Hi, I need you to start on a portable optical dissolved oxygen meter: a hand unit plus a probe on a cable. It's for fish farmers and the people who check rivers and treatment plants, who stand on a wet bank with cold hands and want mg/L or percent, corrected for temperature, air pressure and salinity. Everyday jobs shouldn't be buried in menus. The probe has to sink by itself, reach 3 m below the user's hand and go through the 30 mm openings in tank lids. We'll sell longer cables later, so it must stand 15 m of water, fresh or salt, 0 to 40 °C. The sensing surface wears out, and customers must be able to renew it on the bank without tools.

Keep the hand unit within 215 x 105 x 40 mm without the plug, and under 500 g with batteries. It will get dropped in, so IP67. Batteries must be a type any village shop sells, good for 150 hours, or 40 with the display lit. Our other probes have 7-pin DIN plugs (IEC 60130-9: pins 1.45 on a 7 mm circle at 45 degrees, sleeve 13.6), so the meter must take those. Readings come off by USB-C, and plug grips run up to 12.35 x 6.5. We repair returned meters ourselves, so the hand unit has to open without being broken.

We'll make about 5,000 sets a year. I want a set built for under 150 euros, with tooling paid back over three years. We do assembly, calibration and light bench work here. Around us there are sheet metal and machine shops, platers, die casters, plastics and rubber moulders, printing bureaus, board assemblers and the usual catalogue suppliers.

## Design

**What the bank and the water ask**

- Hand unit: 1 m of water is 0.1 bar on every face. I also allow a 10 N thumb on the keys and 40 N pushing on the plug.
- Probe: 15 m is 1.5 bar. I size for 2 bar. Over the 12.6 mm sealed bore of the sensing tip that is 0.2 x 125 mm² = 25 N.
- Supply: I budget 12 mA at 3.3 V, and 50 mA with the display lit.
- Water up to 40 °C lets me use ABS, acrylic and PP.

**Main choices**

| Question | Chosen | Alternative | Why it loses |
|---|---|---|---|
| Batteries | four AA in series | two AA and a boost converter | 0.165 W / 0.85 / 2.4 V = 81 mA lit; 2.5 Ah lasts 31 h, not 40 |
| | | four C cells | 26.2 thick, not 14.5: 35.2 + 11.7 = 47 mm, over the 40 allowed; about 170 g more |
| Closing the case | screws and a gasket | welded shells | cannot be opened for repair |
| Probe signal | amplifier and processor in the probe, serial data up the cable | electronics in the hand unit | a faint glow lasting microseconds would be timed through 4 m of cable |
| Probe body | moulded ABS, potted | turned stainless steel | 73 ml of 25 mm bar, bored right through, for each probe; the cost aim rules it out |
| Sensing tip | snap-on cap | threaded cap | needs an unscrewing core; a shallow bead strips off a plain one |

Four AA cells give 2,500 / 12 = 208 h, or 2,500 / 50 = 50 h lit.

**Stacking the hand unit into 35 mm**

The cells lie side by side in a well 58.8 x 57.3, which fits inside a grip 77 wide. The well's outer roof is at 19.2 from the back, the board occupies 21.4 to 23, and the keys top out at 35.2. The head widens to 93 for a 128 x 64 display behind a 73 x 42 window.

The probe socket has an M14 thread on an axis 15 above the back. A flat seam at 17 would cut through its hole, so the seam climbs to 26 there and the whole hole stays in the rear shell.

**Keeping 1 m of water out**

- Shell seam: a 1 mm tongue enters a 3.1 mm groove and leaves 2.1 for a 2.7 mm gasket, a squeeze of 22%. The inner rims meet and stop it there.
- Six case screws pass inside the gasket line, so each has an O-ring between tower and boss: 1 mm cord in 0.8, or 20%.
- Battery cover: 2.5 mm sponge in a 1.6 mm groove, 36%. Sponge needs little force, which keeps the cover flat.
- Keypad: one unbroken silicone mat. The bead on its skirt, 2.2 wide, sits in a groove about 1.75 wide, a squeeze of a fifth. Twelve barbed pegs hold it without glue.
- Two vent membranes, one from well to case and one from case to air, let out gas from the cells and give the barometer its pressure.

**Keys for cold fingers**

Thirteen keys and an up-down rocker give the everyday jobs their own keys. Each key is 15 x 10.5 on a pitch of 19.5 x 17.25. A 0.5 mm web lets it sink. Its stem crosses a 0.2 gap and then trips a 12 mm snap dome with 0.6 of travel.

**Cells put in backwards**

Rails at the contacts stand 0.6 beyond the contact dimple, with a 7 mm gap between them. A cell's plus pip passes through; its flat end stops on the rails and makes no contact.

**A probe that sinks and reads in 25 mm**

Light from a blue LED runs up an acrylic rod, through a bonded window, to a dye on the outside of a clear dome. The glow returns through a red filter to a photodiode; a red LED gives the timing reference. A black holder carries the LEDs, rods, filter and photodiode, and its O-ring stops the potting. About 27 ml of epoxy fills the probe from there to the cable gland.

The thinnest pressed wall of the grip, behind its flats, is 1.8 mm: 0.2 x 11.75 / 1.8 = 1.3 MPa, low for ABS even before the potting supports it.

The PP cap carries the dome and a calibration tag. Its bead catches two ramps by 0.25 a side, and two 1.5 mm O-rings squeezed about 20%, one on the nose and one on the dome, keep the optical gap dry. The reader coil sits 4.85 mm from the tag, face to face.

The guard is a 316 tube, 25 outside and 21 inside, on an M22 x 1 thread. It weighs about 90 g and displaces 11 ml, so it adds roughly 80 g of sinking weight. Its open end stands 16.5 beyond the cap. A steel button in the nose, level with the guard's middle holes, brings the water's temperature to the thermistor.

**Pieces and how they are made at 5,000 a year**

| Pieces | Material | Process | What it asks of the shape |
|---|---|---|---|
| Shells, battery cover | ABS | injection moulding | draft, cored bosses, a slide for the ports |
| Probe body | ABS | injection moulding, front of the spigot then turned | tapered bore; no seam across the O-ring groove |
| End cap, optics holder | ABS | injection moulding | seams kept off seals |
| Sensor cap | PP | injection moulding, heat-staked | shallow bead |
| Dome, optical window | acrylic | polished mould | gate off the light path |
| Display window | PC | polished mould | hidden gate |
| Keypad, case gasket, USB cover | silicone | compression moulding | beads and barbs that strip out |
| Cover gasket, display frame | foam | die cutting | flat |
| Plug boot | TPU | overmoulding | steel closes on the insert |
| Battery contacts | brass C260, nickel plated | stamping | rounded corners |
| Cell springs | spring steel, nickel plated | coiling | room before solid |
| Guard, thermistor button | stainless steel 316 | turning | thread clearance, stock drill sizes |
| Light guides | acrylic | sawn rod, polished ends | plain cylinder |
| Boards | FR4 | etched and assembled | stepped outline in the probe |

There are fourteen moulds. If they average 8,000 euros, that is 112,000 over 15,000 sets, or 7.50 a set.

Bought parts: display, snap domes, DIN socket and plug insert, M12 gland with bend protector, O-rings, screws, threaded inserts, vent membranes, LEDs, photodiode, filter, coil, tag, thermistor, cable and cells.

**Order of assembly**

1. Bond the window into the probe body. Fit optics and coil to the holder and solder them to the board.
2. Feed the thermistor leads through the nose and out at the rear. Thread the end cap and gland onto the cable, whose plug is already moulded on. Slide the board nearly home, solder leads and cable to its tail, then seat holder and button.
3. Cement the end cap, pot with the tip down and screw the gland in wet.
4. Seal and stake the dome in its cap and add the tag. Fit O-ring, cap and guard.
5. Build window, keypad, USB cover, board and display into the front shell.
6. Fit inserts, vents, socket and contacts to the rear shell and solder the wires.
7. Add gasket and O-rings, screw the case shut, then fit cells and cover. Calibrate.

**Check against the brief**

The changes asked of the sensor cap and the USB port are not yet in the model that follows. Both must be in before the moulds are cut, so both hold up its release.

| Target | Verdict |
|---|---|
| 215 x 105 x 40 without plug | met: 193 over the socket, 93, 35.2 |
| Under 500 g with batteries | estimated 400 to 450 g; to be weighed |
| IP67 | to be tested |
| 15 m of water, fresh or salt | sized for 20 m; to be tested |
| 30 mm opening | met: 25 at the widest |
| 3 m below the hand | met: 4 m cable |
| Sinks by itself | met: about 80 g from the guard alone, on a potted body; the rest of the probe displaces only some 65 ml |
| 0 to 40 °C | materials suit; readings to be tested |
| Corrected readings | thermistor and a vent for the barometer provided; barometer and salinity setting are left to the main board's design; accuracy to be tested |
| Everyday jobs outside menus | met: 13 keys and a rocker |
| 150 h, 40 h lit | 208 and 50 h worked; to be tested, also near 0 °C, where cells give less and 40 h lit still takes 2,000 mAh |
| Shop batteries | met: AA |
| Sensing surface renewed without tools | open until the cap has the rim described below: guard unscrews in 8 turns, cap pulls off; force to be tested |
| 7-pin DIN | plug fits: standard socket, four of its seven pins wired; which pins the other probes use must be asked before the board is laid out, and more wired if need be; working with them to be tested |
| USB-C | port is 13 x 7; corners are tight on a square grip, to be tested. With their radius of 1, the grip's corner lies √(0.675² + 0.75²) = 1.01 from the radius's centre and touches: the radius must come down to 0.5, on the USB cover too |
| Hand unit opens for repair | met: case, cover and board are screwed |
| 150 euros a set | not costed: parts, labour, and stamping and cutting dies beside the moulds must be priced before release; moulded shells and probe, a tube guard, a snap cap and catalogue parts serve it |

Weak spots, of which I accept only the last two:

- Case screws are up to 87 mm apart along the grip. I estimate the gasket squeeze falls to 17% midway, and 15% after the ABS creeps. What moulding tolerances leave of that must be worked out before release, and the rims stiffened if it is too little to seal.
- At 1 m, water pushes a key with at least 142 mm² x 0.01 = 1.4 N, and up to 202 x 0.01 = 2.0 N if its whole web bears on it, against an estimated 2.5 N to trip it. That force is to be measured; if it is too low, a stiffer snap dome must go in.
- The cap may need 40 to 50 N to pull off, which is a lot for wet fingers. It must get a raised rim for fingertips to pull behind, set toward the tip, since the skirt has to stay thin to spring over the ramps; the guard's thread, 22 - 1.08 = 20.92 inside, must pass over it and leaves less than (20.92 - 17.1) / 2 = 1.91 mm a side there, though the rim will narrow the water's way past the cap.
- Only thread friction holds the guard. Whether it shakes loose is to be tested; if it does, the thread needs a friction ring.
- Changing cells takes a screwdriver, though the screws stay in the cover.
- A potted probe is replaced, not repaired.

design.py (build123d, millimetres) builds the pieces and their assembly, and ends with product, the parts list, where each made piece names the folder of its shop programs. Its other words: bodies: what moves as one, the first standing still; joins: how the copies of a body hold; joints: a tree, each at 0 in the pose drawn; after: joints that move first; holds_by: the pair that keeps a setting, or hand, or load; loose: taken away before the rest moves; lifted: off the floor for this move; stops: copies that meet at the end of a range; cables: drawn only; order: each copy with the way it comes from, and how far; show: about six seconds of the product at work; comes_out: pulls right out; bends: pressed aside as the other moves; limbs: a latch, tab or flap that bends as part of its piece; yearly: how many are made in a year; spec: the ratings, loads, sizes and flows of such a product; fills: oil, gas, sand, potting or vacuum in a vessel, not drawn. Part 1 of 2:

FILE: design.py
from functools import cache
from math import cos, radians, sin, tan

from build123d import *


UP = (Align.CENTER, Align.CENTER, Align.MIN)
DOWN = (Align.CENTER, Align.CENTER, Align.MAX)

# Case, in plan: half widths, and the places where the outline turns
HALF_LENGTH, HEAD, GRIP, HOOD = 92.5, 46.5, 38.5, 31
HOOD_Y, SHOULDER_Y, WAIST_TOP, WAIST_END, HEEL_Y = 90.5, 81.5, 21, 0, -86
CORNER_R, WAIST_R, HOOD_PROUD, HOOD_DRAFT = 10.5, 12, 0.4, 1.5
# Case, in height: the face is crowned across
FACE_Z, CROWN_R, SEAM_Z, SEAM_GAP = 34.2, 250, 17, 0.3
PANEL_INSET, PANEL_SHORT, PANEL_STEP, RIM_R, FRONT_DRAFT = 6.5, 1.2, 1, 4.5, 2
BACK_R, BACK_DRAFT = 8, 10
WALL, FACE_WALL, SIDE_WALL = 2.5, 3, 4.3
# Case seal: bands measured in from the outline
GROOVE, TONGUE, GASKET = (1.3, 3), (1.5, 2.8), (1.6, 2.7)
GROOVE_DEPTH, TONGUE_H, GASKET_H, GASKET_NIBS = 3.1, 1, 2.7, 24
HUMP_Z, HUMP_HALF, HUMP_RAMP, HUMP_Y = 26, 8.5, 11, 80  # the seam rises over the socket
CASE_SCREWS = [(s * x, y) for x, y in ((34, 75), (33, 6), (22, -80.5)) for s in (-1, 1)]  # the middle pair lies under the battery cover
CASE_SEAT_Z, RIB_T = SEAM_Z - 5, 1.6
FACE_R, ROOF_R, RIB_R = 1.5, 1, 0.7  # inside corners: under the face, under the battery well's roof, and at the roots of ribs
GATE_ROOM = 0.5  # left free for the vestige of a gate, where its edge fits into another piece
RING_GAP, RING_W = 0.8, 1.4  # O-ring groove for each mm of cord: a fifth is squeezed

# Display
DISPLAY_Y, OPENING = 46, (68.5, 37.5)
WINDOW, WINDOW_T, WINDOW_Z = (73, 42), 2, 28
LCD, LCD_T, FOAM, FOAM_T = (75, 46), 4.3, (75, 44), 1
LCD_PINS = [(2.54 * (k - 4.5), DISPLAY_Y + 21.5) for k in range(10)]

# Keypad
PAD_INSET, PAD_TOP, PAD_T = 8, 12, 2
KEY, KEY_R, KEY_H, ROCKER = (15, 10.5), 4.2, 1, (13, 30)
KEY_PITCH, KEY_TOP = (19.5, 17.25), -1
CONTACTS = [(KEY_PITCH[0] * column, KEY_TOP - KEY_PITCH[1] * row) for row in range(5) for column in (-1, 0, 1)]
ROCKER_ENDS = [CONTACTS[4], CONTACTS[7]]
ROCKER_Y = (ROCKER_ENDS[0][1] + ROCKER_ENDS[1][1]) / 2
KEYS = [at for at in CONTACTS if at not in ROCKER_ENDS]
WEB_W, WEB_T, STEM_D, PIP_D, PIP_H, KEY_GAP = 1.25, 0.5, 5.5, 3, 0.6, 0.2
CLICK_D, CLICK_H, CLICK_T = 12, 0.7, 0.08  # snap dome under each stem
# Keypad seal: bands measured in from the edge of its recess
PAD_GROOVE, PAD_SKIRT, PAD_BEAD = 1.6, (0.2, 1.4), (-0.3, 1.9)
PAD_GROOVE_DEPTH, PAD_DRAFT, FLOOR_T, PEG_D = 2.7, 0.6, 2.2, 2.5
PEGS = [(s * x, y) for x, y in [(24, KEY_TOP - KEY_PITCH[1] * (row + 0.5)) for row in range(4)] + [(10, 6.5), (10, -77)] for s in (-1, 1)]
PEG_TAIL, ANCHOR_TAIL = 5.2, 9.5  # from a barb's back to the end of the tail that it is pulled in by, on keypad and USB cover

# Main board
BOARD_T, BOARD_Z, BOARD_HALF, BOARD_Y = 1.6, 23, 29, (-76.1, 77.5)
BOARD_TAB, BOARD_HOLE = (13, 85.5), 2.4  # the tab carries the USB-C socket
BOARD_SCREWS = [(s * x, y) for x, y in ((25, 73.5), (25, 17.5), (10.5, -9.6), (10.5, -63.5)) for s in (-1, 1)]
BATTERY_PADS = [(-2, 10), (2, 10)]
SOCKET_PADS = [(5.5 + 3 * k, 73.5) for k in range(4)]
USB_X, USB_Z, USB_PORT, USB_R = -19.5, BOARD_Z + 1.6, (13, 7), 1  # clears a USB-C plug's grip, 12.35 x 6.5 with square corners
ANCHOR, ANCHOR_D, STRAP_ROOT = (-4, 28), 2.6, -8.5  # x and z of the hole for the USB cover's strap, and where the strap bends

# Probe socket and plug, 7-pin DIN (IEC 60130-9): pins 1.45 at 45 degrees on a circle of 7
SOCKET_X, SOCKET_Z, SOCKET_Y, NUT_Y = 10.5, 15, 91, 87
NUT_BAY = 26  # takes a socket spanner of 17
SOCKET_THREAD, BARREL_D, SLEEVE_D, PLUG_DEPTH, PIN_D, PIN_R = 14, 16, 13.6, 8, 1.45, 3.5
SOCKET_FLAT = 6.4  # keeps the socket from turning in the wall
PINS = [(PIN_R * sin(radians(a)), PIN_R * cos(radians(a))) for a in range(-135, 136, 45)]
BOOT_D, BOOT_L, BOOT_Y, BOOT_GRIP, CABLE_D = 18.5, 47.5, 92.7, 0.3, 5
INSERT_L = 30

# Battery well for four IEC LR6 (AA) cells, 14.5 x 50.5 at most
WELL_Y, WELL, WELL_WALL, ROOF_Z = -32, (58.8, 57.3), 1.9, 17.3
CELL_L, CELL_PITCH, CELL_Z = 50.3, 14.6, 10
CELL_X = [CELL_PITCH * (k - 1.5) for k in range(4)]
SCOOP, SCOOP_Z = (26, 7), 7  # room for a finger at both ends of the middle cells
STRIP_T, STRIP_R, LEAF_W, LINK_W, BARB, TAG_W, TAG_L, TAG_HOLE = 0.5, 0.3, 9.4, 2, 0.3, 3, 3.3, 1
TAG_EYE = ROOF_Z + TAG_L - 1.3
DIMPLE_D, DIMPLE_H = 2.6, 0.5  # centres a spring, or meets a cell's plus pip
RAIL_Z, RAIL_T, RAIL_GAP = 9.2, 1.6, 7  # the rails stand 0.6 over the dimple: a cell's flat end cannot reach it
SPRING_D, SPRING_WIRE, SPRING_FREE = 5, 0.6, 7.5
SPRING_L = WELL[1] - 2 * STRIP_T - DIMPLE_H - CELL_L
VENTS = [(0, 55, WALL), (CELL_X[2], WELL_Y, ROOF_Z + WELL_WALL)]  # from the case to the air, and from the well to the case
COVER_T, COVER_HALF, COVER_GROOVE, COVER_SEAT, COVER_SPAN = 4, 42, 1.6, 2.2, 74
COVER_THREAD, COVER_PITCH, CAPTIVE_L, CAPTIVE_THREAD, WAIST_D = 2.5, 0.45, 8, 3, 1.8  # captive cover screws
INSERT_Z = COVER_SEAT + CAPTIVE_L - CAPTIVE_THREAD
COVER_SCREWS = [(x, WELL_Y + s * COVER_SPAN / 2) for s in (-1, 1) for x in (-21, 21)]
SPONGE, SPONGE_T = (1.3, 4.3), 2.5  # cover gasket, measured out from the well: soft, so that the cover stays flat on it

# Probe: z runs from the guard's shoulder toward the tip
PROBE_AT, PROBE_ROLL, GUARD_ROLL = (65, 9), -12, 42
PROBE_D, GRIP_L, GUARD_L, GUARD_BORE = 25, 84.5, 89.5, 21
FLAT_Z, FLAT_DEPTH = (-74.5, -8), 0.75
HOLE_D, HOLE_SINK, HOLE_PITCH, HOLE_ROWS = 7.5, 9, 25, 4
HOLE_Z = [GUARD_L / 2 + HOLE_PITCH * k for k in (-1, 0, 1)]
THREAD_D, THREAD_PITCH, THREAD_L, GUARD_THREAD_L = 22, 1, 8, 10
NOSE_R, CAP_Z, TIP_Z, CAP_L, SPIGOT_R, TIP_R, TIP_L = 8.75, 57, 66.5, 16, 6.8, 5.9, 1.6  # the tip's cone clears the cap's staked lugs
RIDGE_R, RIDGE_W, BEAD_R, RING_Z, RING_GROOVE_R, RING_GROOVE_W = 7.5, 3, 7.25, 63, 5.75, 2
HOLDER_Z, HOLDER_L, BARREL_L, BARREL_R, COLLAR_L, DAM_R = 48, 8.5, 5.5, 6, 0.8, 5.35  # the holder's O-ring dams the potting
LED_X, DIODE_Y, LED_D, LED_L, LEAD_PITCH = 2, 1.75, 3, 5, 1.8  # the LEDs lie over the board
LEDS = [(-LED_X, DIODE_Y), (LED_X, DIODE_Y)]
COIL_Z, COIL_L, COIL_PIN_D, COIL_PINS = 60, 1.5, 1, [(-2.9, -1.3), (2.9, -1.3)]  # within 6 of the cap's tag, which the guard would screen further off
ROD_D, ROD_L, PANE_D, PANE_T, PANE_Z, PANE_LEDGE_R = 1.5, 9.5, 10.4, 1, 64.9, 4.1
DOME_Z, DOME_D, DOME_T, NECK_R, TAG_T = 66.6, 13.7, 1, 5.1, 0.25
DOME_CORD, CAP_BORE_R, LUG_R = 1.5, 6.9, 6.4
DOME_LEAD, DOME_LEAD_ANGLE, DOME_STEP, DOME_GROOVE_W = 0.9, 17, 0.4, 1.9  # lead-in for the dome's O-ring, and the step that keeps the ring past it
DOME_SEAT, DOME_BORE_R = DOME_Z + DOME_T - CAP_Z, NECK_R + RING_GAP * DOME_CORD
CAP_LEDGE, CAP_LIP = DOME_SEAT + DOME_STEP + DOME_GROOVE_W, 0.8
BUTTON_Z, BUTTON_SEAT, BUTTON_D, BUTTON_HEAD, BEAD_D, BEAD_L = HOLE_Z[1], 8.3, 5.5, (7, 0.8), 2.1, 1.9  # level with the guard's middle holes
BUTTON_ROOT, BUTTON_GROOVE, BUTTON_LAND = 4.05, 1.5, 0.6  # one groove for its O-ring, one for the potting to grip
BUTTON_L = 2 * (BUTTON_GROOVE + BUTTON_LAND)
END_T, END_L, GLAND_THREAD, GLAND_THREAD_L = 2, 9.5, 12, 8  # M12 x 1.5 gland
STRIP_BOARD, STRIP_BOARD_Z = (18, 11.5), (-73.9, -3, HOLDER_Z - 2)  # probe board: widths and places of its steps
CORE_PADS = [(3 * (k - 1.5), -69) for k in range(4)]
THERMISTOR_PADS = [(4, -65), (6.5, -65)]  # at the tail, where they can be soldered with the board nearly home
SHEATH_END = GLAND_THREAD_L + 2  # the cable's sheath ends in the potting
NUT_L, SPIRAL_L, SPIRAL_PITCH, SPIRAL_LEAN = 17, 30, 5.7, 11


def face_z(x):
    return FACE_Z - x * x / (2 * CROWN_R)


@cache
def outline(inset=0, short=0):
    """The case in plan at its seam, or a line so far inside it; short draws the heel in."""
    side = [(HOOD, HOOD_Y - HOOD_PROUD), (HEAD, SHOULDER_Y), (HEAD, WAIST_TOP), (GRIP, WAIST_END), (GRIP, HEEL_Y + short)]
    with BuildSketch() as plan:
        with BuildLine():
            for s in (-1, 1):
                Polyline([(s * x, y) for x, y in side])
            for (x, y), middle in ((side[0], HALF_LENGTH - HOOD_PROUD), (side[-1], short - HALF_LENGTH)):
                ThreePointArc((-x, y), (0, middle), (x, y))
        make_face()
        for (_, y), radius in zip(side, (CORNER_R, CORNER_R, WAIST_R, WAIST_R, CORNER_R)):
            fillet(plan.vertices().filter_by_position(Axis.Y, y - 0.01, y + 0.01), radius)
        if inset:
            offset(amount=-inset)
    return plan.sketch if plan.face().normal_at().Z > 0 else Sketch([-plan.face()])


@cache
def crown(depth):
    """All that lies so far under the crowned face, or further."""
    with BuildPart() as solid:
        with BuildSketch(Plane.XZ):
            with BuildLine():
                arc = ThreePointArc((-60, face_z(60) - depth), (0, FACE_Z - depth), (60, face_z(60) - depth))
                Polyline(arc @ 1, (60, -5), (-60, -5), arc @ 0)
            make_face()
        extrude(amount=120, both=True)
    return solid.part


@cache
def under_seam(lift=0):
    """All that lies under the seam between the shells, raised by lift."""
    with BuildPart() as solid:
        with Locations((0, 0, SEAM_Z + lift)):
            Box(200, 300, 60, align=DOWN)
        with BuildSketch(Plane.XZ.offset(-HUMP_Y)):
            with Locations((SOCKET_X, lift)):
                Polygon((-HUMP_HALF - HUMP_RAMP, SEAM_Z), (HUMP_HALF + HUMP_RAMP, SEAM_Z), (HUMP_HALF, HUMP_Z), (-HUMP_HALF, HUMP_Z), align=None)
        extrude(amount=-70)
    return solid.part


def seam_band(insets, low, high):
    """A loop that follows the seam, between two insets and two heights over it."""
    with BuildPart() as band:
        with BuildSketch():
            add(outline(insets[0]))
            add(outline(insets[1]), mode=Mode.SUBTRACT)
        extrude(amount=FACE_Z)
        add(under_seam(high), mode=Mode.INTERSECT)
        add(under_seam(low), mode=Mode.SUBTRACT)
    return band.part


def crowned(plan, z, draft, depth, radius=0):
    """A plan drawn up from z to the crown, with a rounded top edge."""
    with BuildPart() as solid:
        with BuildSketch(Plane.XY.offset(z)):
            add(plan)
        extrude(amount=FACE_Z + 2 - z, taper=draft)
        add(crown(depth), mode=Mode.INTERSECT)
        if radius:
            fillet(solid.faces().sort_by(Axis.Z)[-1].edges(), radius)
    return solid.part


def tub(inset, z, draft, radius):
    """The outline drawn down from the seam to z, with a rounded lower edge."""
    with BuildPart() as solid:
        with BuildSketch(Plane.XY.offset(SEAM_Z).rotated((0, 180, 0))):
            add(outline(inset))
        extrude(amount=SEAM_Z - z, taper=draft)
        fillet(solid.faces().sort_by(Axis.Z)[0].edges(), radius)
    return solid.part


@cache
def pad_plan(play=0):
    with BuildSketch() as plan:
        add(outline(PAD_INSET + play, PANEL_SHORT))
        split(bisect_by=Plane.XZ.offset(play - PAD_TOP))
        fillet(plan.vertices().group_by(Axis.Y)[-1], max(2.2 - play, 0.3))
    return plan.sketch


def pad_band(insets, top, bottom):
    """A loop along the keypad's edge, between two insets and two depths under the face."""
    with BuildPart() as band:
        with BuildSketch(Plane.XY.offset(BOARD_Z)):
            add(pad_plan(insets[0]))
            add(pad_plan(insets[1]), mode=Mode.SUBTRACT)
        extrude(amount=FACE_Z)
        add(crown(top), mode=Mode.INTERSECT)
        add(crown(bottom), mode=Mode.SUBTRACT)
    return band.part


@cache
def front_form():
    """Outside of the front: rounded rim, raised panel, and the hood over the sockets."""
    with BuildSketch() as plan:
        with BuildLine():
            arc = ThreePointArc((HOOD, HOOD_Y), (0, HALF_LENGTH), (-HOOD, HOOD_Y))
            Polyline(arc @ 1, (-HOOD, 72), (HOOD, 72), arc @ 0)
        make_face()
        fillet(plan.vertices().group_by(Axis.Y)[-1], 1)
    with BuildPart() as form:
        add(crowned(outline(), SEAM_Z, FRONT_DRAFT, PANEL_STEP, RIM_R))
        add(crowned(outline(PANEL_INSET, PANEL_SHORT), FACE_Z - 6, 0, 0))
        add(crowned(plan.sketch, SEAM_Z, HOOD_DRAFT, 0))
    return form.part


@cache
def back_form():
    """Outside of the back, with the pad that carries the probe socket"""
    with BuildPart() as pad:
        with BuildSketch(Plane.XY.offset(SEAM_Z).rotated((0, 180, 0))):
            with Locations((-SOCKET_X, SOCKET_Y - 9)):
                RectangleRounded(NUT_BAY + 6, 18.6, 3)
        extrude(amount=SEAM_Z, taper=1)
        fillet(pad.faces().sort_by(Axis.Z)[0].edges(), 2)
    with BuildPart() as form:
        add(tub(0, 0, BACK_DRAFT, BACK_R))
        add(pad.part)
    return form.part


def display_opening():
    with BuildPart() as opening:
        with BuildSketch(Plane.XY.offset(WINDOW_Z + WINDOW_T)):
            with Locations((0, DISPLAY_Y)):
                RectangleRounded(*OPENING, 0.8)
        extrude(amount=7, taper=-15)
    return opening.part


def hood(out=0):
    """All that lies behind the hood's curved end wall, or so far in front of it."""
    rise = HALF_LENGTH - HOOD_Y
    radius, lean = (HOOD**2 + rise**2) / (2 * rise), SEAM_Z * tan(radians(HOOD_DRAFT))
    return Pos(Y=HALF_LENGTH - radius) * Cone(radius + out + lean, radius + out - lean, 2 * SEAM_Z, rotation=(0, 0, -90), align=UP, mode=Mode.PRIVATE)


def usb_port():
    """The port, and the hole that anchors its cover"""
    with BuildPart() as port:
        with BuildSketch(Plane.XZ.offset(-BOARD_TAB[1])):
            with Locations((USB_X, USB_Z)):
                RectangleRounded(*USB_PORT, USB_R)
            with Locations(ANCHOR):
                Circle(ANCHOR_D / 2)
        extrude(amount=-12, taper=-0.5)
    return port.part


def socket_seat():
    """Hole, O-ring recess and spot face for the probe socket"""
    with BuildPart() as seat:
        with Locations(SOCKET):
            Cylinder(SOCKET_THREAD / 2 + 0.1, SOCKET_Y - NUT_Y, align=DOWN)
            Cylinder(SOCKET_THREAD / 2 + 1.3, RING_GAP, align=DOWN)
            Cone(BOOT_D / 2 + 0.4, BOOT_D / 2 + 0.6, 6, align=UP)
        with Locations(SOCKET * Pos(0, SOCKET_FLAT + 1.1, -1.5)):
            Box(SOCKET_THREAD, 2, 8, align=DOWN, mode=Mode.SUBTRACT)
    return seat.part


def posts(places, diameter, low, high, draft):
    """Bosses or holes along z; the diameter holds at low, and they widen upward by the draft."""
    with BuildPart() as solid:
        with Locations(*[(x, y, low) for x, y in places]):
            Cone(diameter / 2, diameter / 2 + (high - low) * tan(radians(draft)), high - low, align=UP)
    return solid.part


def between_ribs(way, draft):
    """The room over (1) or under (-1) the seam, less the ribs that tie the corner screws to the walls; their rounded roots run into the wall"""
    with BuildPart() as ribs:
        for x, y in CASE_SCREWS[:2] + CASE_SCREWS[4:]:
            for toward in ((x, 0), (0, y)):
                with BuildSketch(Plane((x, y, SEAM_Z + way), x_dir=toward, z_dir=(0, 0, way))):
                    Rectangle(18, RIB_T, align=(Align.MIN, Align.CENTER))
                extrude(amount=SEAM_Z, taper=-0.5)
    with BuildPart() as room:
        with BuildSketch(Plane((0, 0, SEAM_Z), x_dir=(way, 0, 0), z_dir=(0, 0, way))):
            add(outline(SIDE_WALL - 0.03))
        extrude(amount=SEAM_Z, taper=draft)
        add(ribs.part, mode=Mode.SUBTRACT)
        fillet([edge for edge in room.edges(Select.NEW) if edge.bounding_box().size.Z > 1], RIB_R)
    return room.part


def turned(*profile):
    """A profile of (r, z), revolved about z."""
    with BuildPart() as solid:
        with BuildSketch(Plane.XZ):
            Polygon(*profile, align=None)
        revolve(axis=Axis.Z)
    return solid.part


def make_front_shell():
    with BuildPart() as room:
        add(crowned(outline(SIDE_WALL), SEAM_Z, 1, FACE_WALL, FACE_R))
        with BuildPart(mode=Mode.SUBTRACT):  # floor under the keypad
            with Locations((0, PAD_TOP + WALL, SEAM_Z)):
                Box(100, 120, 20, align=(Align.CENTER, Align.MAX, Align.MIN))
            add(crowned(outline(SIDE_WALL), SEAM_Z, 1, PAD_T + FLOOR_T, FACE_R), mode=Mode.SUBTRACT)
        add(pad_band((-1.5, PAD_GROOVE + 1.5), PAD_T, PAD_T + PAD_GROOVE_DEPTH + 1.5), mode=Mode.SUBTRACT)  # channel round the keypad's groove
        with BuildSketch(Plane.XY.offset(WINDOW_Z)):  # frame round the window
            with Locations((0, DISPLAY_Y)):
                RectangleRounded(WINDOW[0] + 2.8 + 2 * GATE_ROOM, WINDOW[1] + 2.8, 2.4)
        extrude(amount=5, taper=-1, mode=Mode.SUBTRACT)
        add(posts(CASE_SCREWS, 7.4, SEAM_Z, FACE_Z, 0.6), mode=Mode.SUBTRACT)
        add(between_ribs(1, 1), mode=Mode.INTERSECT)
        add(posts(BOARD_SCREWS, 4.8, BOARD_Z, FACE_Z, 0.6), mode=Mode.SUBTRACT)
    with BuildPart() as shell:
        add(front_form())
        add(room.part, mode=Mode.SUBTRACT)
        add(under_seam(), mode=Mode.SUBTRACT)
        add(seam_band(GROOVE, -0.5, GROOVE_DEPTH), mode=Mode.SUBTRACT)
        with BuildPart(mode=Mode.SUBTRACT):  # recess for the keypad, with a groove for its sealing skirt
            add(crowned(pad_plan(), BOARD_Z, -PAD_DRAFT, -1))
            add(crown(PAD_T + PAD_GROOVE_DEPTH), mode=Mode.SUBTRACT)
            add(crowned(pad_plan(PAD_GROOVE), BOARD_Z, PAD_DRAFT, PAD_T), mode=Mode.SUBTRACT)
        add(posts(PEGS, PEG_D + 0.2, BOARD_Z + 3, FACE_Z, -0.5), mode=Mode.SUBTRACT)
        add(posts(CONTACTS, STEM_D + 1.5, BOARD_Z + 3, FACE_Z, -1), mode=Mode.SUBTRACT)  # guides for the key stems
        add(display_opening(), mode=Mode.SUBTRACT)
        with BuildSketch(Plane.XY.offset(WINDOW_Z)):  # seat of the window, relieved at both ends for its gate
            with Locations((0, DISPLAY_Y)):
                RectangleRounded(WINDOW[0] + 0.4, WINDOW[1] + 0.4, 1.2)
                RectangleRounded(WINDOW[0] + 0.4 + 2 * GATE_ROOM, 14, GATE_ROOM)
        extrude(amount=WINDOW_T, mode=Mode.SUBTRACT)
        add(usb_port(), mode=Mode.SUBTRACT)
        for screws, depth in ((CASE_SCREWS[:2], 12), (CASE_SCREWS[2:], 8.7)):  # pilot holes, shorter under the keypad's groove
            add(posts(screws, 2.4, SEAM_Z, SEAM_Z + depth, -0.5), mode=Mode.SUBTRACT)
        add(posts(BOARD_SCREWS, 1.8, BOARD_Z, BOARD_Z + 7.2, -0.5), mode=Mode.SUBTRACT)
    return shell.part


def mouth_corners(out=0):
    """Corners (x, y, radius) of the battery well's mouth with its two scoops, or of a line so far outside it."""
    x, y, scoop = WELL[0] / 2 + out, WELL[1] / 2 + out, SCOOP[0] / 2 + out
    quarter = [(x, y, out + 1), (scoop, y, 1), (scoop, y + SCOOP[1], out + 1)]
    half = quarter + [(-x, y, radius) for x, y, radius in quarter[::-1]]
    return half + [(-x, -y, radius) for x, y, radius in half]


def mouth(out=0):
    with BuildSketch() as plan:
        Polygon(*[corner[:2] for corner in mouth_corners(out)], align=None)
        for x, y, radius in mouth_corners(out):
            fillet(plan.vertices().sort_by_distance((x, y))[0], radius)
    return plan.sketch


def well_band(inner, outer, height):
    """A loop that goes round the mouth of the battery well."""
    with BuildPart() as band:
        with BuildSketch():
            add(mouth(outer))
            add(mouth(inner), mode=Mode.SUBTRACT)
        extrude(amount=height)
    return band.part


def contact_rails():
    """Rails on the well's upper wall: each contact slides up behind two lips, which are ramped for the cell"""
    with BuildPart() as rails:
        with BuildSketch(Plane.YZ):
            Polygon((0.5, RAIL_Z), (-0.9, RAIL_Z), (0.06 - RAIL_T, RAIL_Z + 1.2), (-RAIL_T, ROOF_Z), (0.5, ROOF_Z), align=None)
        extrude(amount=WELL[0] / 2 + 0.5, both=True)
        for width, depth in ((LEAF_W + 0.1, STRIP_T + 0.1), (RAIL_GAP, 2 * RAIL_T)):
            with BuildSketch(Plane.XY.offset(ROOF_Z).rotated((0, 180, 0))):
                with Locations(*[(x, 0) for x in CELL_X]):
                    Rectangle(width, depth, align=(Align.CENTER, Align.MAX))
            extrude(amount=ROOF_Z, taper=-0.5, mode=Mode.SUBTRACT)
    return Pos(Y=WELL[1] / 2) * rails.part


def well_skin(wall):
    """The battery well with so thick a wall round it, rounded at its roof"""
    with BuildPart() as skin:
        with BuildSketch(Plane.XY.offset(ROOF_Z + wall).rotated((0, 180, 0))):
            with Locations((0, WELL_Y)):
                RectangleRounded(WELL[0] + 2 * wall, WELL[1] + 2 * wall, ROOF_R + wall + 0.2)
        extrude(amount=ROOF_Z - 2, taper=-0.6)
        fillet(skin.faces().sort_by(Axis.Z)[-1].edges(), ROOF_R + wall)
    return skin.part


def cover_slice(play, draft=-1):
    """The part of the back that the battery cover takes."""
    with BuildPart() as part:
        with BuildSketch(Plane.XY.offset(COVER_T).rotated((0, 180, 0))):
            with Locations((0, WELL_Y)):
                Rectangle(100, 2 * COVER_HALF - play)
        extrude(amount=COVER_T + 1, taper=draft)
    return part.part


def make_rear_shell():
    well = well_skin(WELL_WALL)
    with BuildPart() as room:
        add(tub(SIDE_WALL, WALL, 4, 5.5))
        add(between_ribs(-1, 4), mode=Mode.INTERSECT)
        with BuildSketch(Plane.XY.offset(WALL)):  # bay for the socket's nut
            with Locations((SOCKET_X, NUT_Y - 6)):
                RectangleRounded(NUT_BAY, 12, 1)
        extrude(amount=SEAM_Z - WALL, taper=-0.5)
        with BuildSketch(Plane.XY.offset(SCOOP_Z + WELL_WALL).rotated((0, 180, 0))):  # roofs of the scoops
            with Locations((0, WELL_Y)):
                RectangleRounded(SCOOP[0] + 2 * WELL_WALL, WELL[1] + 2 * (SCOOP[1] + WELL_WALL), 2)
        extrude(amount=4, taper=-1, mode=Mode.SUBTRACT)
        with BuildSketch(Plane.XY.offset(COVER_T + 3).rotated((0, 180, 0))):  # ledge for the cover
            with Locations((0, WELL_Y)):
                Rectangle(100, 2 * (COVER_HALF + WALL))
        extrude(amount=6, taper=-1, mode=Mode.SUBTRACT)
        add(well, mode=Mode.SUBTRACT)
    with BuildPart() as hump:
        add(front_form())
        add(under_seam(), mode=Mode.INTERSECT)
        add(crowned(outline(SIDE_WALL), SEAM_Z, -1, 0), mode=Mode.SUBTRACT)
    with BuildPart() as shell:
        add(back_form())
        add(room.part, mode=Mode.SUBTRACT)
        add(hump.part)
        add(well)
        add(seam_band((-2, 2), -SEAM_GAP, 0.5), mode=Mode.SUBTRACT)  # shadow gap: the shells close on their inner rims
        add(seam_band(TONGUE, -0.5, TONGUE_H))
        with BuildSketch(Plane.XY.offset(WALL)):  # flat for the socket's nut
            with Locations((SOCKET_X, NUT_Y + 1)):
                Rectangle(2 * HUMP_HALF - 1, 2)
        extrude(amount=HUMP_Z - WALL - 1)
        add(socket_seat(), mode=Mode.SUBTRACT)
        # Screw towers, each sealed against the front shell's boss by an O-ring, which its recess grips clear of the thread
        add(posts(CASE_SCREWS, 10.2, 2, SEAM_Z, -0.8) & back_form())
        add(posts(CASE_SCREWS, 6.6, 0, CASE_SEAT_Z, -0.8), mode=Mode.SUBTRACT)
        with Locations(*[(x, y, SEAM_Z) for x, y in CASE_SCREWS]):
            Cylinder(5.9 / 2, RING_GAP, align=DOWN, mode=Mode.SUBTRACT)
            Cylinder(3.2 / 2, SEAM_Z - CASE_SEAT_Z, align=DOWN, mode=Mode.SUBTRACT)
        # Battery well
        add(cover_slice(0), mode=Mode.SUBTRACT)
        add(posts([(0, WELL_Y + COVER_HALF + GATE_ROOM - SCOOP[0] / 2)], SCOOP[0], 0, COVER_T, -1), mode=Mode.SUBTRACT)  # relief that the cover's gate passes
        with BuildSketch(Plane.XY.offset(ROOF_Z).rotated((0, 180, 0))):
            with Locations((0, WELL_Y)):
                RectangleRounded(*WELL, 0.6)
        extrude(amount=ROOF_Z, taper=-0.5, mode=Mode.SUBTRACT)
        with BuildSketch(Plane.XY.offset(SCOOP_Z).rotated((0, 180, 0))):
            with Locations((0, WELL_Y)):
                RectangleRounded(SCOOP[0], WELL[1] + 2 * SCOOP[1], 1)
        extrude(amount=SCOOP_Z, taper=-1, mode=Mode.SUBTRACT)
        add([Pos(Y=WELL_Y) * Rot(Z=turn) * contact_rails() for turn in (0, 180)])
        fillet([shell.edges().sort_by_distance((s * WELL[0] / 2, WELL_Y, ROOF_Z))[0] for s in (-1, 1)], ROOF_R)
        with Locations(*[(CELL_PITCH * k, WELL_Y, ROOF_Z) for k in (-1, 0, 1)]):  # dividers between the cells
            Box(1.4, WELL[1] - 2, 3, align=DOWN)
        for x, end in MINUS:  # plus and minus, sunk in the roof
            with Locations((x, WELL_Y + end * 18, ROOF_Z), (x, WELL_Y - end * 18, ROOF_Z)):
                Box(6, 1.2, 0.3, align=UP, mode=Mode.SUBTRACT)
            with Locations((x, WELL_Y - end * 18, ROOF_Z)):
                Box(1.2, 6, 0.3, align=UP, mode=Mode.SUBTRACT)
        with Locations(*[(x, WELL_Y + (WELL[1] - STRIP_T - 0.1) / 2, ROOF_Z) for x in CELL_X[::3]]):  # slots for the two tags, sealed with adhesive after soldering
            Box(TAG_W + 0.3, STRIP_T + 0.1, WELL_WALL, align=UP, mode=Mode.SUBTRACT)
            with Locations((0, 0, 1)):
                Box(TAG_W + 4, 6, WELL_WALL, align=UP, mode=Mode.SUBTRACT)
        with Locations(*[(x * KEY_PITCH[0], WELL_Y - 3, ROOF_Z + WELL_WALL) for x in (-1, 1)]):  # ribs that back the board
            Box(1.4, 40, BOARD_Z - BOARD_T - ROOF_Z - WELL_WALL, align=UP)
        add(Pos(0, WELL_Y, COVER_T) * well_band(SPONGE[0] - 0.15, SPONGE[1] + 0.15, COVER_GROOVE), mode=Mode.SUBTRACT)
        add(posts(COVER_SCREWS, 7.6, COVER_T + 2, INSERT_Z + 7, -1))
        add(posts(COVER_SCREWS, 4.2, COVER_T, INSERT_Z, -1), mode=Mode.SUBTRACT)  # takes the screw's thread once it is undone
        with Locations(*[(x, y, INSERT_Z) for x, y in COVER_SCREWS]):
            Cylinder(3.5 / 2, 5.5, align=UP, mode=Mode.SUBTRACT)
        with Locations(*VENTS):
            Cylinder(1, WALL, align=DOWN, mode=Mode.SUBTRACT)
    return shell.part


def make_case_gasket():
    """Soft silicone, 30 Shore A, drawn free; its nibs centre it in the groove and keep it there"""
    free, line = (GASKET_H - GROOVE_DEPTH + TONGUE_H) / 2, outline(sum(GASKET) / 2).wire()
    nibs = [line @ (k / GASKET_NIBS) for k in range(GASKET_NIBS)]
    with BuildPart() as gasket:
        add(seam_band(GASKET, TONGUE_H - free, GROOVE_DEPTH + free))
        with Locations(*[(at.X, at.Y, SEAM_Z + (GROOVE_DEPTH + TONGUE_H) / 2) for at in nibs if at.Y < HUMP_Y]):
            Cylinder((GROOVE[1] - GROOVE[0]) / 2 + 0.1, 0.8, align=UP)
    return gasket.part


def make_battery_cover(bore=COVER_THREAD):
    """Its holes are tapped: a screw's thread runs through, and is then captive behind the cover"""
    with BuildPart() as cover:
        add(back_form())
        add(cover_slice(0.4, 1), mode=Mode.INTERSECT)
        with BuildSketch(Plane.XY.offset(WALL)):
            with Locations((0, WELL_Y)):
                add(mouth())
        extrude(amount=COVER_T, mode=Mode.SUBTRACT)
        with BuildSketch(Plane.XY.offset(WALL)):  # ribs between the cells
            with Locations(*[(CELL_PITCH * k, WELL_Y) for k in (-1, 0, 1)]):
                Rectangle(1.5, WELL[1] - 3)
        extrude(amount=4, taper=1)
        with Locations(*COVER_SCREWS):
            Cylinder(5.6 / 2, COVER_SEAT, align=UP, mode=Mode.SUBTRACT)
            Cylinder(bore / 2, COVER_T, align=UP, mode=Mode.SUBTRACT)
    return cover.part


def make_cover_gasket():  # drawn free, into both faces that squeeze it
    return well_band(*SPONGE, SPONGE_T)


def key_plan(grow=0):
    with BuildSketch() as plan:
        with Locations(*KEYS):
            RectangleRounded(KEY[0] + 2 * grow, KEY[1] + 2 * grow, KEY_R + grow)
        with Locations((0, ROCKER_Y)):
            Ellipse(ROCKER[0] / 2 + grow, ROCKER[1] / 2 + grow)
    return plan.sketch


def make_keypad():
    """One unbroken mat: the bead of its skirt is squeezed in the shell's groove, and barbed pegs, pulled through the floor, hold it down."""
    with BuildPart() as keys:
        add(crowned(key_plan(), BOARD_Z, 0, -KEY_H))
        fillet([e for e in keys.edges() if e.bounding_box().min.Z > FACE_Z - 3], 0.7)
    with BuildPart() as mat:
        add(crowned(pad_plan(0.15), BOARD_Z, 0, 0))
        add(keys.part)
        add(crown(PAD_T), mode=Mode.SUBTRACT)
        add(crowned(key_plan(WEB_W), BOARD_Z, 0, WEB_T), mode=Mode.SUBTRACT)  # leaves a thin web round each key
        add(posts(CONTACTS, STEM_D, STEM_Z + PIP_H, FACE_Z + 1, 1) & crown(0))  # stems, with a pip on the middle of each snap dome
        add(posts(CONTACTS, PIP_D, STEM_Z, STEM_Z + PIP_H, 5))
        add(posts([(0, ROCKER_Y)], 4, FACE_Z - PAD_T, FACE_Z, 1))  # the rocker's pivot stands on the floor
        add(pad_band(PAD_SKIRT, PAD_T, PAD_T + PAD_GROOVE_DEPTH - 0.4))
        add(pad_band(PAD_BEAD, PAD_T + 0.8, PAD_T + 1.8))
        for x, y in PEGS:
            with Locations((x, y, face_z(x) - PAD_T - FLOOR_T - 0.2)):
                Cylinder(PEG_D / 2, FLOOR_T + 1, align=UP)
                Cone(PEG_D / 2 - 0.3, PEG_D / 2 + 0.6, 2, align=DOWN)
                Cylinder(PEG_D / 2 - 0.3, PEG_TAIL, align=DOWN)
    return mat.part


def make_key_dome():
    """Stands on its four legs on the outer pads; pressed, it snaps through onto the middle pad"""
    r = CLICK_D / 2
    with BuildPart() as dome:
        with BuildSketch(Plane.XZ):
            with BuildLine():
                Polyline((r - 0.5, 0), (r, 0), (r, CLICK_T), (r - 0.5, CLICK_T))
                Line((0, CLICK_H - CLICK_T), (0, CLICK_H))
                for low in (0, CLICK_T):
                    TangentArc((0, CLICK_H - CLICK_T + low), (r - 0.5, low), tangent=(1, 0))
            make_face()
        revolve(axis=Axis.Z)
        with PolarLocations(1.4 * r, 4):
            Cylinder(0.75 * r, 2, mode=Mode.SUBTRACT)
    return dome.part


def make_display_window():
    with BuildPart() as window:
        with BuildSketch():
            RectangleRounded(*WINDOW, 1)
        extrude(amount=WINDOW_T)
    return window.part


def make_display_foam():
    with BuildPart() as foam:
        with BuildSketch():
            RectangleRounded(*FOAM, 1)
            RectangleRounded(*OPENING, 1, mode=Mode.SUBTRACT)
        extrude(amount=FOAM_T)
    return foam.part


def make_display():
    with BuildPart() as display:
        Box(*LCD, LCD_T, align=UP)
        with Locations(*[(x, y - DISPLAY_Y) for x, y in LCD_PINS]):
            Cylinder(0.45, BOARD_T + 1.5, align=DOWN)
    return display.part


def make_main_board():
    """Drawn with its parts upward; in the meter it is turned over, key pads to the front"""
    with BuildPart() as board:
        with BuildSketch():
            Polygon(*BOARD_PLAN, align=None)
            with Locations(*BOARD_SCREWS):
                Circle(BOARD_HOLE / 2, mode=Mode.SUBTRACT)
            with Locations(*LCD_PINS):
                Circle(0.5, mode=Mode.SUBTRACT)
        extrude(amount=BOARD_T)
    return board.part


def make_usb_plug():
    """Plug with a sealing bead; its flap lies on the hood and ends in a pull tab, and its strap in a barbed peg that seals its own hole"""
    with BuildPart() as plug:
        with BuildSketch(Plane.XZ.offset(-NUT_Y)):
            with Locations((USB_X, USB_Z)):
                RectangleRounded(USB_PORT[0] + 3, USB_PORT[1] + 2, USB_R + 1)
                with Locations((-2, -8)):
                    RectangleRounded(9, 12, 3)
            with Locations(ANCHOR):
                Circle(2.5)
                with Locations((0, -0.5)):
                    Rectangle(10, 3, align=(Align.MAX, Align.CENTER))
        extrude(amount=-8)
        add(hood(), mode=Mode.SUBTRACT)
        for y, length, grow in ((88, 6, -0.1), (88.6, 1.4, 0.3)):
            with BuildSketch(Plane.XZ.offset(-y)):
                with Locations((USB_X, USB_Z)):
                    RectangleRounded(USB_PORT[0] + 2 * grow, USB_PORT[1] + 2 * grow, USB_R + grow)
            extrude(amount=-length)
        with Locations(Location((ANCHOR[0], HALF_LENGTH - SIDE_WALL - 0.7, ANCHOR[1]), (-90, 0, 0))):
            Cylinder(ANCHOR_D / 2 + 0.3, 7, align=UP)
            Cone(ANCHOR_D / 2 - 0.3, ANCHOR_D / 2 + 0.8, 2.5, align=DOWN)
            Cylinder(ANCHOR_D / 2 - 0.3, ANCHOR_TAIL, align=DOWN)
        add(hood(1.2), mode=Mode.INTERSECT)
    return plug.part


def contact_plan(cells):
    """Flat of a battery contact, with a barbed leaf for each cell and a tag if it is single: x = 0 lies between them, y = 0 on their axes."""
    half, low, top = LEAF_W / 2, SCOOP_Z - CELL_Z, ROOF_Z - CELL_Z
    side = [(half, top - 4), (half + BARB, top - 3), (half - BARB, top)]
    if cells == 1:
        right = [(half, low), *side, (TAG_W / 2, top), (TAG_W / 2, top + TAG_L)]
    else:
        right = [(CELL_PITCH / 2 + x, y) for x, y in [(half, low), *side, *[(-x, y) for x, y in side[::-1]], (-half, low + LINK_W)]]
    return right + [(-x, y) for x, y in right[::-1]]


def dimples(cells):
    return [(CELL_PITCH * (k - (cells - 1) / 2), 0) for k in range(cells)]


def make_contact(cells):
    with BuildPart() as contact:
        with BuildSketch() as flat:
            Polygon(*contact_plan(cells), align=None)
            fillet(flat.vertices(), STRIP_R)
            if cells == 1:
                with Locations((0, TAG_EYE - CELL_Z)):
                    Circle(TAG_HOLE / 2, mode=Mode.SUBTRACT)
        extrude(amount=STRIP_T)
        for z, mode in ((STRIP_T, Mode.ADD), (0, Mode.SUBTRACT)):
            with Locations(*[(x, y, z) for x, y in dimples(cells)]):
                Cone(DIMPLE_D / 2 + DIMPLE_H, DIMPLE_D / 2, DIMPLE_H, align=UP, mode=mode)
    return contact.part


def make_link_contact():
    return make_contact(2)


def make_end_contact():
    return make_contact(1)


def make_cell_spring():
    return make_ring(SPRING_D, SPRING_D - 2 * SPRING_WIRE, SPRING_L)


def make_plug_boot():
    r, lip = BOOT_D / 2, (BARREL_D - BOOT_GRIP) / 2
    with BuildPart() as boot:
        add(turned((lip + 0.4, 0), (r, 0), (r, 22), (5.5, 31), (5.2, BOOT_L - 0.6), (4.6, BOOT_L), (CABLE_D / 2, BOOT_L), (CABLE_D / 2, INSERT_L),
                   (3.5, INSERT_L), (SLEEVE_D / 2, 21), (SLEEVE_D / 2, PLUG_DEPTH), (lip, PLUG_DEPTH), (lip, 0.8)))
        with Locations(*[(0, 0, 1.8 + 5.5 * k) for k in range(4)]):  # grip grooves
            Torus(r, 0.45, mode=Mode.SUBTRACT)
        with Locations(*[(0, y, 35.3 + 4 * k) for k in range(3) for y in (-4.5, 4.5)]):  # slots that let the neck bend
            Box(14, 5.5, 1.5, mode=Mode.SUBTRACT)
    return boot.part


def probe_bore():
    """The room inside the probe body, from its rear to the window's seat; only the optics holder meets a step"""
    step, stop = STRIP_BOARD_Z[1] + 1, HOLDER_Z + BARREL_L
    ring = stop + COLLAR_L + RING_W
    return turned((0, END_T - GRIP_L), (10, END_T - GRIP_L), (9.25, step), (8.3, step), (8.15, 7.5), (7.2, 10.5), (6.6, stop), (DAM_R + 0.25, stop), (DAM_R, stop + 0.7),
                  (DAM_R, ring), (4.8, ring + 0.2), (4.7, PANE_Z - 2), (PANE_LEDGE_R, PANE_Z - 0.6), (PANE_LEDGE_R, PANE_Z), (0, PANE_Z))


def make_probe_body():
    r, groove = PROBE_D / 2, (RING_Z - RING_GROOVE_W / 2, RING_Z + RING_GROOVE_W / 2)
    with BuildPart() as body:
        add(turned((0, END_T - GRIP_L), (r, END_T - GRIP_L), (r, -0.4), (r - 0.4, 0), (THREAD_D / 2, 0), (THREAD_D / 2, THREAD_L), (10.2, THREAD_L + 0.8), (10.2, 12), (9.6, 12.6),
                   (NOSE_R, CAP_Z), (SPIGOT_R, CAP_Z), (SPIGOT_R, groove[0]), (RING_GROOVE_R, groove[0]), (RING_GROOVE_R, groove[1]), (SPIGOT_R, groove[1]), (SPIGOT_R, TIP_Z - TIP_L), (TIP_R, TIP_Z), (0, TIP_Z)))
        ridge = turned((6, CAP_Z), (SPIGOT_R, CAP_Z), (RIDGE_R, CAP_Z + 1.4), (RIDGE_R, CAP_Z + 2.7), (SPIGOT_R, CAP_Z + 4.1), (6, CAP_Z + 4.1))
        add(ridge & Box(PROBE_D, RIDGE_W, 2 * TIP_Z, mode=Mode.PRIVATE))  # two ramps: the cap goes oval as its bead rides over them, and their backs draw it onto the shoulder
        with Locations((0, 7.6, CAP_Z)):  # key that lines up the cap
            Box(3, 2, 1.3, align=UP)
        add(probe_bore(), mode=Mode.SUBTRACT)
        with Locations((0, 0, PANE_Z)):
            Cylinder(PANE_D / 2 + 0.1, TIP_Z - PANE_Z, align=UP, mode=Mode.SUBTRACT)
        with Locations(*[(0, s * r, sum(FLAT_Z) / 2) for s in (-1, 1)]):  # grip flats
            Box(PROBE_D, 2 * FLAT_DEPTH, FLAT_Z[1] - FLAT_Z[0], mode=Mode.SUBTRACT)
        with Locations(BUTTON):  # seat of the thermistor button
            Cylinder(BUTTON_HEAD[0] / 2 + 0.15, 2, align=UP, mode=Mode.SUBTRACT)
            Cylinder(BUTTON_D / 2 + 0.05, 3, align=DOWN, mode=Mode.SUBTRACT)
            Cone(BUTTON_D / 2 + 0.05, BUTTON_D / 2 + 0.25, 0.3, align=DOWN, mode=Mode.SUBTRACT)
    return body.part


def make_probe_end_cap():
    r, bore = PROBE_D / 2, GLAND_THREAD / 2
    with BuildPart() as cap:
        add(turned((bore + 1.3, 0), (r, 0), (r, END_T), (9.92, END_T), (9.8, END_L), (8.25, END_L), (8.15, GLAND_THREAD_L + 0.5), (bore, GLAND_THREAD_L + 0.5), (bore, 0.8), (bore + 1.3, 0.8)))
        fillet(cap.faces().sort_by(Axis.Z)[0].outer_wire().edges(), 1.5)
    return cap.part


def make_guard():
    r, bore = PROBE_D / 2, GUARD_BORE / 2
    with BuildPart() as guard:
        add(turned((THREAD_D / 2, 0), (r - 0.3, 0), (r, 0.3), (r, GUARD_L - 0.3), (r - 0.3, GUARD_L), (bore + 0.4, GUARD_L), (bore, GUARD_L - 0.4), (bore, GUARD_THREAD_L), (THREAD_D / 2, GUARD_THREAD_L)))
        with Locations(*[(0, 0, z) for z in HOLE_Z]):
            with PolarLocations(r, HOLE_ROWS):
                with Locations(Rot(Y=90)):
                    CounterSinkHole(HOLE_D / 2, HOLE_SINK / 2, 4, 90)
    return guard.part


def make_sensor_cap(staked=True):
    """Meets the ramps on the nose, and only then its greased O-ring, so that it traps little air; the scalloped crown shields the dome"""
    ledge, bore, back = CAP_LEDGE, DOME_BORE_R, DOME_Z - CAP_Z
    lead_in = [(bore, DOME_SEAT + DOME_LEAD), (bore + DOME_LEAD * tan(radians(DOME_LEAD_ANGLE)), DOME_SEAT)]
    with BuildPart() as cap:
        add(turned((7.65, 0), (NOSE_R, 0), (8.5, CAP_L), (7.7, CAP_L), (7.3, ledge + CAP_LIP), (NECK_R + 0.15, ledge + CAP_LIP), (NECK_R + 0.15, ledge), (bore, ledge), *lead_in,
                   (CAP_BORE_R - 0.02, DOME_SEAT), (CAP_BORE_R + 0.04, 5), (7.2, 4.2), (7.6, 3), (7.6, 1.75), (BEAD_R, 1.2), (BEAD_R, 0.85)))
        for (r, z), radius in zip(lead_in, (1, 0.1)):
            fillet(cap.edges().filter_by(GeomType.CIRCLE).sort_by_distance((r, 0, z))[0], radius)
        if staked:  # four hot pins dent the wall, and raise lugs behind the dome's flange
            lugs = turned((7, back - 1.1), (7, back), (LUG_R, back), (LUG_R, back - 0.5))
            for turn in (45, -45):
                add(lugs & Box(PROBE_D, 2, 2 * CAP_L, rotation=(0, 0, turn), mode=Mode.PRIVATE))
            with Locations((0, 0, back - 0.5)):
                with PolarLocations(NOSE_R, 4, 45):
                    Cylinder(0.7, 1.1, rotation=(0, 90, 0), mode=Mode.SUBTRACT)
        with Locations((0, 8, 0)):  # notch for the key
            Box(3.3, 3, 1.5, align=UP, mode=Mode.SUBTRACT)
        with Locations((0, 0, CAP_L + 4)):
            with PolarLocations(8, 4):
                Cylinder(6, 5, rotation=(0, 90, 0), mode=Mode.SUBTRACT)
    return cap.part


def make_dome():
    """Clear dish that carries the dye and the black coat on its water side"""
    step = DOME_BORE_R - 0.05
    with BuildPart() as dome:
        with BuildSketch(Plane.XZ):
            with BuildLine():
                wall = Polyline((4, 3.3), (4.1, 0), (DOME_D / 2, 0), (DOME_D / 2, DOME_T), (step, DOME_T), (step, DOME_T + DOME_STEP), (NECK_R, DOME_T + DOME_STEP), (NECK_R, 3.6), (NECK_R - 0.4, 4.3))
                axis = Line((0, 4.2), (0, 5.3))
                TangentArc(axis @ 0, wall @ 0, tangent=(1, 0))
                TangentArc(axis @ 1, wall @ 1, tangent=(1, 0))
            make_face()
        revolve(axis=Axis.Z)
    return dome.part


def make_optics_holder():
    """Plugs the nose: its O-ring seals the rim, and each hole is shut by what is bonded into it"""
    seat, collar = DAM_R - RING_GAP, BARREL_L + COLLAR_L
    with BuildPart() as holder:
        add(turned((0, 0), (BARREL_R - 0.1, 0), (BARREL_R, BARREL_L), (DAM_R - 0.1, BARREL_L), (DAM_R - 0.1, collar), (seat, collar), (seat, HOLDER_L - 0.4), (seat - 0.15, HOLDER_L), (0, HOLDER_L)))
        add(posts([(0, -DIODE_Y)], LED_D + 0.16, 0, BARREL_L, -0.5), mode=Mode.SUBTRACT)
        add(posts(LEDS, LED_D + 0.14, 0, LED_L, -0.5), mode=Mode.SUBTRACT)
        for places, d in (([(0, -DIODE_Y)], LED_D), (LEDS, ROD_D), (COIL_PINS, COIL_PIN_D)):
            with Locations(*places):
                Cylinder(d / 2 + 0.03, HOLDER_L, align=UP, mode=Mode.SUBTRACT)
    return holder.part


def make_reader_coil():
    """Its two terminal pins run through the holder onto the board"""
    with BuildPart() as coil:
        add(make_ring(9, 7, COIL_L))
        with Locations(*[(x, y, COIL_L) for x, y in COIL_PINS]):
            Cylinder(COIL_PIN_D / 2, COIL_Z + COIL_L - HOLDER_Z + 5, align=DOWN)
    return coil.part


def make_probe_board():
    with BuildPart() as board:
        with BuildSketch():
            Polygon(*STRIP_BOARD_PLAN, align=None)
        extrude(amount=BOARD_T)
    return board.part


def make_thermistor_button():
    r, high = BUTTON_HEAD[0] / 2, BUTTON_HEAD[1]
    with BuildPart() as button:
        add(turned((BEAD_D / 2, -BUTTON_L), (BUTTON_D / 2, -BUTTON_L), (BUTTON_D / 2, 0), (r, 0), (r, high - 0.3), (r - 0.3, high), (0, high), (0, 0), (BEAD_D / 2, 0)))
        with Locations((0, 0, 0), (0, 0, -BUTTON_L / 2)):
            add(make_ring(BUTTON_HEAD[0], BUTTON_ROOT, -BUTTON_GROOVE), mode=Mode.SUBTRACT)
    return button.part


def make_optical_window():
    """A disc with a flat for its gate"""
    with BuildPart() as window:
        Cylinder(PANE_D / 2, PANE_T, align=UP)
        split(bisect_by=Plane.YZ.offset(PANE_D / 2 - GATE_ROOM), keep=Keep.BOTTOM)
    return window.part


def make_light_guide():
    return make_disc(ROD_D, ROD_L)


def make_disc(d, height):
    with BuildPart() as disc:
        Cylinder(d / 2, height, align=UP)
    return disc.part


def make_ring(d, bore, height):
    return turned((bore / 2, 0), (d / 2, 0), (d / 2, height), (bore / 2, height))


def make_o_ring(bore, cord):
    with BuildPart() as ring:
        Torus((bore + cord) / 2, cord / 2)
    return ring.part


def make_screw(d, length, head, high, tip):
    """Pan head with a cross recess; tip is the length of the point."""
    with BuildPart() as screw:
        add(turned((0, -length), (max(d / 2 - tip / 2, 0.2), -length), (d / 2, tip - length), (d / 2, 0), (head / 2, 0), (head / 2, high / 2), (0.32 * head, high), (0, high)))
        with Locations((0, 0, high)):
            for turn in (0, 90):
                Box(d, d / 4, high / 2, rotation=(0, 0, turn), align=DOWN, mode=Mode.SUBTRACT)
    return screw.part


def make_captive_screw():
    with BuildPart() as screw:
        add(make_screw(COVER_THREAD, CAPTIVE_L, 5, 2.1, 0.3))
        add(make_ring(3, WAIST_D, CAPTIVE_THREAD - CAPTIVE_L), mode=Mode.SUBTRACT)
    return screw.part


def make_cell():
    return turned((0, 0), (6.75, 0), (7.15, 0.5), (7.15, 48.6), (6.75, 49.1), (2.55, 49.1), (2.55, CELL_L), (0, CELL_L))

def make_diode():
    """3 mm case without a flange; its leads are cranked onto a face of the probe board."""
    with BuildPart() as diode:
        Cylinder(LED_D / 2, LED_L, align=UP)
        fillet(diode.edges().sort_by(Axis.Z)[-1], 1.4)
        with Locations(*[(s * LEAD_PITCH / 2, BOARD_T / 2 + 0.25 - DIODE_Y) for s in (-1, 1)]):
            Box(0.5, 0.5, 5, align=DOWN)
    return diode.part


def make_probe_socket():
    flange = BOOT_Y - SOCKET_Y - 0.2
    top = flange + PLUG_DEPTH
    with BuildPart() as socket:
        add(turned((0, -8), (SOCKET_THREAD / 2, -8), (SOCKET_THREAD / 2, 0), (BOOT_D / 2, 0), (BOOT_D / 2, flange), (BARREL_D / 2, flange), (BARREL_D / 2, top - 0.6), (BARREL_D / 2 - 0.4, top),
                   (SLEEVE_D / 2 + 0.05, top), (SLEEVE_D / 2 + 0.05, flange), (5.9, flange), (5.9, top), (0, top)))
        with Locations((0, SOCKET_FLAT + 1, -1.2)):
            Box(SOCKET_THREAD, 2, 8, align=DOWN, mode=Mode.SUBTRACT)
        with Locations((0, -5.9, flange)):  # keyway
            Box(2.4, 2, PLUG_DEPTH, align=UP, mode=Mode.SUBTRACT)
        with Locations(*[(x, y, top) for x, y in PINS]):
            Cylinder(PIN_D / 2 + 0.03, PLUG_DEPTH, align=DOWN, mode=Mode.SUBTRACT)
        with Locations(*[(x, y, -8) for x, y in PINS]):  # solder cups
            Cylinder(0.75, 3, align=DOWN)
    return socket.part


def make_socket_nut():
    with BuildPart() as nut:
        with BuildSketch():
            RegularPolygon(17 / 2, 6, major_radius=False)
            Circle(SOCKET_THREAD / 2, mode=Mode.SUBTRACT)
        extrude(amount=2.5)
    return nut.part


def make_plug_insert():
    r = SLEEVE_D / 2
    with BuildPart() as insert:
        add(turned((r - 0.5, 0.3), (r, 0.3), (r, 21), (3.5, INSERT_L), (0, INSERT_L), (0, PLUG_DEPTH), (r - 0.5, PLUG_DEPTH)))
        with Locations((0, -5.9, 0.3)):  # key
            Box(2.1, 1.2, PLUG_DEPTH, align=UP)
        with Locations(*[(x, y, PLUG_DEPTH) for x, y in PINS]):
            Cylinder(PIN_D / 2, PLUG_DEPTH - 1, align=DOWN)
    return insert.part


def make_gland():
    with BuildPart() as spiral:
        with BuildLine():
            path = Helix(SPIRAL_PITCH, SPIRAL_L - 3, 5.6, center=(0, 0, -1), cone_angle=-1.5)
        with BuildSketch(Plane(path @ 0, x_dir=(1, 0, 0), z_dir=path % 0)):
            RectangleRounded(3, 3.2, 1)
        sweep(is_frenet=True)
        add(turned((3, SPIRAL_L - 7), (6.7, SPIRAL_L - 7), (6.7, SPIRAL_L - 0.6), (6.1, SPIRAL_L), (3, SPIRAL_L)))
    with BuildPart() as gland:
        add(turned((3.5, -GLAND_THREAD_L), (GLAND_THREAD / 2, -GLAND_THREAD_L), (GLAND_THREAD / 2, 0), (7.5, 0), (7.3, NUT_L - 0.8), (6.6, NUT_L), (3.5, NUT_L), (CABLE_D / 2, NUT_L - 3), (CABLE_D / 2, 4), (3.5, 3)))
        with BuildSketch():
            RegularPolygon(15.2 / 2, 6, major_radius=False)
            with PolarLocations(8, 6):
                Rectangle(1.6, 1.8)
            Circle(GLAND_THREAD / 2, mode=Mode.SUBTRACT)
        extrude(amount=11)
        add(Location((0, 0, NUT_L), (0, -SPIRAL_LEAN, 0)) * spiral.part)
    return gland.part


STEM_Z = BOARD_Z + CLICK_H + KEY_GAP
tab = (-USB_X + BOARD_TAB[0] / 2, -USB_X - BOARD_TAB[0] / 2)
